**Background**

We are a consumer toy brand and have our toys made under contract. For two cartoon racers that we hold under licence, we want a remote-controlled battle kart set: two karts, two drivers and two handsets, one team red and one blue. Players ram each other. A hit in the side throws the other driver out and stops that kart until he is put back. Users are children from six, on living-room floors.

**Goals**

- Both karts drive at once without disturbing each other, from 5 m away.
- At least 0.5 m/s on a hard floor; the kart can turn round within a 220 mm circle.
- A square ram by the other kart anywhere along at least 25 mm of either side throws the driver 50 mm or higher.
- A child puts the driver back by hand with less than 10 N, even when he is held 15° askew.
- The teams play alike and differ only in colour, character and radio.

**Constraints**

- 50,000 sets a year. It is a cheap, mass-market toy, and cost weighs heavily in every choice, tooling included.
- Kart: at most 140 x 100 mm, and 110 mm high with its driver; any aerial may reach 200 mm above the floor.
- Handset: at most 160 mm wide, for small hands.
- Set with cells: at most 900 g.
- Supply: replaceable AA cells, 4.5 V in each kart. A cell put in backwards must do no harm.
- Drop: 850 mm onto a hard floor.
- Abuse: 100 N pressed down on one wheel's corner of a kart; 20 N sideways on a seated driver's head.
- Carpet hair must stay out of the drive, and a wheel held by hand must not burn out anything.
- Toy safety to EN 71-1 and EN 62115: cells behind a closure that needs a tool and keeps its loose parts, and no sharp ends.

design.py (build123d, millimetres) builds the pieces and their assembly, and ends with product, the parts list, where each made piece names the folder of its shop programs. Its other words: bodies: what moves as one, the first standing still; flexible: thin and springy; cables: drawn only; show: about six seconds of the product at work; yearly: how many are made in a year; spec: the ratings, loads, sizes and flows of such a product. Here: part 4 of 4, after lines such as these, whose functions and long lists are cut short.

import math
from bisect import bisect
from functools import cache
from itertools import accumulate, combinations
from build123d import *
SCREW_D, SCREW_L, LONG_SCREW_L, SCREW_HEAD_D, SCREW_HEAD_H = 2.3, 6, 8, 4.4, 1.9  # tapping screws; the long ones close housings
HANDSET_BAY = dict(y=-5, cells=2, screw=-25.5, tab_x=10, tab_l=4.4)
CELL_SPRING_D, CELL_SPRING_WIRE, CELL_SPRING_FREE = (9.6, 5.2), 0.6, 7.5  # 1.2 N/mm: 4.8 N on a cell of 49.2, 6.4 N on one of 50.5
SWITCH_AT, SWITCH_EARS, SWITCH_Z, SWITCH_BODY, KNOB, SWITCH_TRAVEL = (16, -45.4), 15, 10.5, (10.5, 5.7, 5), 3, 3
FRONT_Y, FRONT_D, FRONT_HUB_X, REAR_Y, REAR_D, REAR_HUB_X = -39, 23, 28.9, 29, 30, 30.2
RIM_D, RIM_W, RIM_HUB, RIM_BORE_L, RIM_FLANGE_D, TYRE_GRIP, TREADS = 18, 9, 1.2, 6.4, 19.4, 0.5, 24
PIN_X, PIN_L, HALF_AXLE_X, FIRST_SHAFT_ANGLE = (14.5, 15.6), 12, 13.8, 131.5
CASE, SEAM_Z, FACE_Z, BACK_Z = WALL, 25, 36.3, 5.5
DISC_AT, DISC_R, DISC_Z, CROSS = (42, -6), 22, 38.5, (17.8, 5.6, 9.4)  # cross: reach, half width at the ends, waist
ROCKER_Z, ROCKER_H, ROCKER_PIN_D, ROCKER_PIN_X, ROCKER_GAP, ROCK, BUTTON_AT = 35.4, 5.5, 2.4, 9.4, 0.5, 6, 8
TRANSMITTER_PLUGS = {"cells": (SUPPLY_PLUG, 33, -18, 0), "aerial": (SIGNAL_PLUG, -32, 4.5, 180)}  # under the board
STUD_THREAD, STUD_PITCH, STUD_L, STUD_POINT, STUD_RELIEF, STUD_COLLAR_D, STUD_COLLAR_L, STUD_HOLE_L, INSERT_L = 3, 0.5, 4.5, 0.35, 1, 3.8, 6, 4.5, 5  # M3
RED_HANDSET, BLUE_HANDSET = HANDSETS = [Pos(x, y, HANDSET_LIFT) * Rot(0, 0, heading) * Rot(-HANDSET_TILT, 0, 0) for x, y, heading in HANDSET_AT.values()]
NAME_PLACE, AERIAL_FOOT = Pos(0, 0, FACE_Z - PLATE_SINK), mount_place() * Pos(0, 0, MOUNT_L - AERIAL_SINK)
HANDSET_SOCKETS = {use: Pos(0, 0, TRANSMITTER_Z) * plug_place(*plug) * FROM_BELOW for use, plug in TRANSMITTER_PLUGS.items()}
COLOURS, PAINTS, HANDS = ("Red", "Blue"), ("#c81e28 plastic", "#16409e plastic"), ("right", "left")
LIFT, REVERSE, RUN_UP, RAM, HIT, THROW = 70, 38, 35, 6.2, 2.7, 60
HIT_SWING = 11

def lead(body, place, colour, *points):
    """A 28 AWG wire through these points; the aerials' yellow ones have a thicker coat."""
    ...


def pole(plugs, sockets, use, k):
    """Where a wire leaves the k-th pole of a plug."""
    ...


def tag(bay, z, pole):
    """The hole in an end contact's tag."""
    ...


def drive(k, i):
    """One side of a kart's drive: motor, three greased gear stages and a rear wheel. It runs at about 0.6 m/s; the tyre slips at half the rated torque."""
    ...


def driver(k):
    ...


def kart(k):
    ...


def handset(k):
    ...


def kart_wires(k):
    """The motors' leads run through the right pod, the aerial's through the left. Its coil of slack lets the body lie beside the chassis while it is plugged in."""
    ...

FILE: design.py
def handset_wires(k):
    """The cells' leads lie in a loop in the right disc: they let the shells lie side by side while they are plugged in."""
    plug = lambda use, i: pole(TRANSMITTER_PLUGS, HANDSET_SOCKETS, use, i)[::-1]
    loop = lambda r, z: [tuple(Vector(*DISC_AT, z) + Vector(r, 0).rotate(Axis.Z, angle)) for angle in range(105, -106, -35)]
    socket = tuple((AERIAL_FOOT * Pos(0, 0, -STUD_COLLAR_L - INSERT_L) * Pos(STUD_THREAD / 2 + 0.2, 0)).position)
    wires = [("red", tag(HANDSET_BAY, BACK_Z, 0), (31.4, -11, 24.4), (32.6, -6, 19), (34, 1, 14.4), *loop(12, 12.6), (34.4, -18, 14.6), *plug("cells", 0)),
             ("black", tag(HANDSET_BAY, BACK_Z, 1), (31.4, 3, 24.4), (33.4, 4.6, 19), *loop(13, 13.8), (36, -18.4, 16), *plug("cells", 1)),
             ("yellow", socket, (0.6, 13, 24.4), (-4, 11, 24.8), (-20, 9.4, 24.8), (-29, 10, 24.4), (-32.6, 10.6, 20.6), (-32.4, 7.4, 17.8), *plug("aerial", 0))]
    return [lead(f"{COLOURS[k].lower()} handset", HANDSETS[k], *wire) for wire in wires]


def game():
    rolled = lambda mm, d=REAR_D: round(360 * mm / (math.pi * d))
    spin = (REAR_HUB_X + RIM_HUB + RIM_W / 2) * math.pi / 2
    blue = lambda mm: {"blue kart.slide": mm, "blue right wheel": rolled(mm + spin), "blue left wheel": rolled(mm - spin), "blue front axle": rolled(mm, FRONT_D)}
    return [{"move": {"red handset": LIFT, **{f"{colour} {toy} switch": SWITCH_TRAVEL for colour in ("red", "blue") for toy in ("kart", "handset")}}, "seconds": 0.7},
            {"light": True, "seconds": 0.2},
            {"move": {"red drive rocker": ROCK, "red kart.slide": REVERSE, "red right wheel": -rolled(REVERSE), "red left wheel": -rolled(REVERSE), "red front axle": -rolled(REVERSE, FRONT_D)}, "seconds": 1.1},
            {"move": {"red drive rocker": 0, "blue turn rocker": ROCK, "blue kart.turn": -90, **blue(0)}, "seconds": 1.2},
            {"move": {"blue turn rocker": 0, "blue drive rocker": ROCK, **blue(-RUN_UP)}, "seconds": 0.7},
            {"move": {"blue drive rocker": -ROCK, **blue(RAM)}, "seconds": 0.5, "steady": True},
            {"move": {"red right trigger": HIT_SWING, **blue(RAM + HIT)}, "seconds": 0.15},
            {"move": {"red driver": THROW, "blue drive rocker": 0}, "seconds": 0.6},
            {"move": {"red right trigger": 0, "blue drive rocker": ROCK, **blue(-RUN_UP / 2)}, "seconds": 0.8}]


def made(folder, material="ABS", finish="black plastic", **more):
    return {"folder": folder, "material": material, "finish": finish, **more}


WHITE, ACETAL, SKIN = "#f2f2f0 plastic", "acetal (POM)", "#e8aa6e plastic"
TINTED = {"body": "body", "right trigger": "right_trigger", "left trigger": "left_trigger", "torso back": "torso_back", "rocker": "rocker", "cap": "round_cap", "shoulder key": "shoulder_key",
          "right inlay": "right_inlay", "left inlay": "left_inlay", "name plate": "name_plate", "aerial mount": "aerial_mount"}
MOTOR, KART_SWITCH, HANDSET_SWITCH = "brushed DC motor 130 with D-shaft, 4.5 V 2 W", "slide switch with ears at 15 mm, 6 V 2 A", "slide switch for boards, pins at 3 mm, 12 V 0.5 A"
SEAT_SWITCH, KEY_SWITCH = "leaf switch, 12 V 0.1 A", "rubber tact switch 6 x 6 x 5, 12 V 0.05 A"
CONNECTORS = [("Supply", ("JST PH header B2B-PH-K", "JST PH plug PHR-2"), "2 poles, 2 A", 0.12),
              ("Signal", ("Molex PicoBlade header 53047-0210", "Molex PicoBlade plug 51021-0200"), "2 poles, 1 A", 0.05),
              ("Motor", ("Molex PicoBlade header 53047-0410", "Molex PicoBlade plug 51021-0400"), "4 poles, 1 A", 0.08)]
TOYS = [handset(1), handset(0), *[part for k in (0, 1) for part in (kart(k), drive(k, 0), drive(k, 1), driver(k))]]

product = {
    "name": "Radio-controlled toy battle karts, set for two players",
    "yearly": 50000,
    "pieces": {
        **{f"{colour} {piece}": made(folder, finish=paint) for colour, paint in zip(COLOURS, PAINTS) for piece, folder in TINTED.items()},
        **{f"{colour} {piece}": made(f"{who}_{folder}", finish=SKIN if piece == "face" else paint) for colour, paint, who in zip(COLOURS, PAINTS, ("bazzi", "dao"))
           for piece, folder in (("torso front", "torso"), ("head front", "head_front"), ("head back", "head_back"), ("face", "face"))},
        **{piece: made(piece.lower().replace(" ", "_")) for piece in ("Chassis", "Kart door", "Nozzle", "Exhaust", "Steering wheel", "Front tyre", "Ejector socket")},
        **{piece: made(piece.lower().replace(" ", "_"), finish=WHITE) for piece in ("Booster panel", "Hand", "Upper shell", "Lower shell", "Handset door")},
        **{piece: made(piece.lower().replace(" ", "_"), ACETAL, "white plastic") for piece in ("Gearbox case", "Gearbox cover", "Pinion", "Compound gear", "Output gear", "Plunger", "Latch", "Latch stem")},
        "Slider": made("slider", "PA6", "white plastic"),
        "Rear cover": made("rear_cover", finish="#3a3a3e plastic"),
        "Rim": made("rim", finish="#c4c4c8 plastic"),
        "Rear tyre": made("rear_tyre", "TPE", "black rubber"),
        "Half axle": made("half_axle", "bolt steel 23MnB4", "steel"),
        "Front axle": made("front_axle", "bolt steel 23MnB4", "steel"),
        "Ejector spring": made("ejector_spring", "spring steel", "steel"),
        "Return spring": made("return_spring", "spring steel", "steel"),
        "Wire aerial": made("wire_aerial", "stainless spring steel 301", "steel", flexible=True),
        **{f"{kind} contact": made(f"{kind.lower()}_contact", "steel DC01", "nickel", set=True) for kind in ("End", "Bridge")},
        **{f"{colour} {board}": made(f"{board}_{mhz}", "FR4", f"{mask} plastic") for colour, mhz in zip(COLOURS, (27, 40)) for board, mask in (("receiver", "black"), ("transmitter", "green"))},
        "Aerial stud": made("aerial_stud", "brass C260", "brass"),
        "Aerial core": made("aerial_core", "stainless spring steel 301", "steel"),
        "Aerial sleeve": made("aerial_sleeve", "PVC", "#e4e4e8 plastic"),
        "Aerial tip": made("aerial_tip", "PVC"),
        **{f"{use} screw": {"bought": f"TAPPING {SCREW_D}x{SCREW_L}"} for use in ("Column", "Aerial", "Deck", "Receiver", "Switch", "Socket", "Transmitter")},
        **{f"{use} screw": {"bought": f"TAPPING {SCREW_D}x{LONG_SCREW_L}"} for use in ("Body", "Door", "Gearbox", "Cover", "Shell")},
        "Screw keeper": {"bought": f"retaining washer for {SCREW_D} screws", "finish": "black plastic", "material": "PA6", "grams": 0.005},
        "Solder tag": {"bought": "solder tag M2.5", "finish": "nickel", "material": "brass", "grams": 0.05},
        "Cell": {"bought": "CELL AA", "grams": 23},
        "Cell spring": {"bought": f"conical contact spring for AA cells, nickel-plated wire {CELL_SPRING_WIRE}, {CELL_SPRING_D[0]} and {CELL_SPRING_D[1]} across, {CELL_SPRING_FREE} free, 1.2 N/mm",
                        "finish": "nickel", "material": "spring steel", "grams": 0.2, "flexible": True},
        **{f"{use} {half}": {"bought": f"{name}, {rating}", "finish": "white plastic", "material": "PA6", "grams": grams} for use, names, rating, grams in CONNECTORS for half, name in zip(("socket", "plug"), names)},
        "Gear pin": {"bought": f"ISO2338 2x{PIN_L}"},
        "Aerial socket": {"bought": f"INSERT M{STUD_THREAD}x{INSERT_L}"},
        "Lamp": {"bought": "LED 3", "finish": "#a01818 plastic"},
        "Motor": {"bought": MOTOR, "finish": "steel", "material": "steel", "grams": 10},
        "Motor rotor": {"bought": MOTOR, "finish": "steel", "material": "steel", "grams": 6},
        "Motor capacitor": {"bought": "ceramic disc capacitor 100 nF 50 V", "finish": "#c8863c plastic", "material": "ceramic", "grams": 0.1},
        "Kart switch": {"bought": KART_SWITCH, "finish": "steel", "material": "steel", "grams": 0.9},
        "Kart switch knob": {"bought": KART_SWITCH, "finish": "black plastic", "material": ACETAL, "grams": 0.1},
        "Handset switch": {"bought": HANDSET_SWITCH, "finish": "steel", "material": "steel", "grams": 0.6},
        "Handset switch knob": {"bought": HANDSET_SWITCH, "finish": "black plastic", "material": ACETAL, "grams": 0.1},
        "Seat switch": {"bought": SEAT_SWITCH, "finish": "black plastic", "material": "ABS", "grams": 0.3},
        "Seat switch leaf": {"bought": SEAT_SWITCH, "finish": "brass", "material": "phosphor bronze", "grams": 0.03, "flexible": True},
        "Key switch": {"bought": KEY_SWITCH, "finish": "black plastic", "material": "PA6", "grams": 0.15},
        "Key switch button": {"bought": KEY_SWITCH, "finish": "grey rubber", "material": "silicone", "grams": 0.05},
    },
    "bodies": {name: members for toy in TOYS for name, members in toy["bodies"].items()},
    **{key: [item for toy in TOYS for item in toy.get(key, [])] for key in ("joins", "joints", "stops", "couples", "followers", "bends", "springs", "drives", "tools", "order")},
    # Kart, 4.5 V from three AA cells, 1.2 A with both motors stalled: plus tag - slide switch - supply plug of the receiver, with its guard against reversed cells and resettable fuse; minus tag - the same plug.
    #   Each motor (0.2 A running, 0.5 A at its rated load) has one bridge of a DRV8847, which limits it to 0.6 A, 1.7 W when stalled; two chokes, and a red and a blue wire in the motor plug.
    #   Radio and decoder have 2.8 V, 4 mA, from a regulator behind a diode and a store.
    #   The seat switch (two white wires, own plug) wakes the DRV8847: with the driver thrown out both bridges are open. The slide switch cuts everything.
    #   The aerial's yellow wire is soldered to the tag on its eye, and has its own plug.
    # Handset, 3 V from two AA cells, under 60 mA: plus and minus tag - supply plug of the transmitter, which carries guard, resettable fuse, slide switch, four key switches and lamp; a plugged yellow wire to the aerial's socket.
    "cables": [wire for k in (0, 1) for wire in kart_wires(k) + handset_wires(k)],
    "show": game(),
    "spec": {"grams": 780, "use": "toy", "drop_mm": 850,  # the mass is an estimate: two karts of 260 g and two handsets of 130 g
             "volts": 4.5,  # that of the karts; the handsets run on 3 V
             "work": [{"drive": f"red {hand} trigger", "by": "finger", "out": "red latch", "travel": 8} for hand in HANDS]},
}
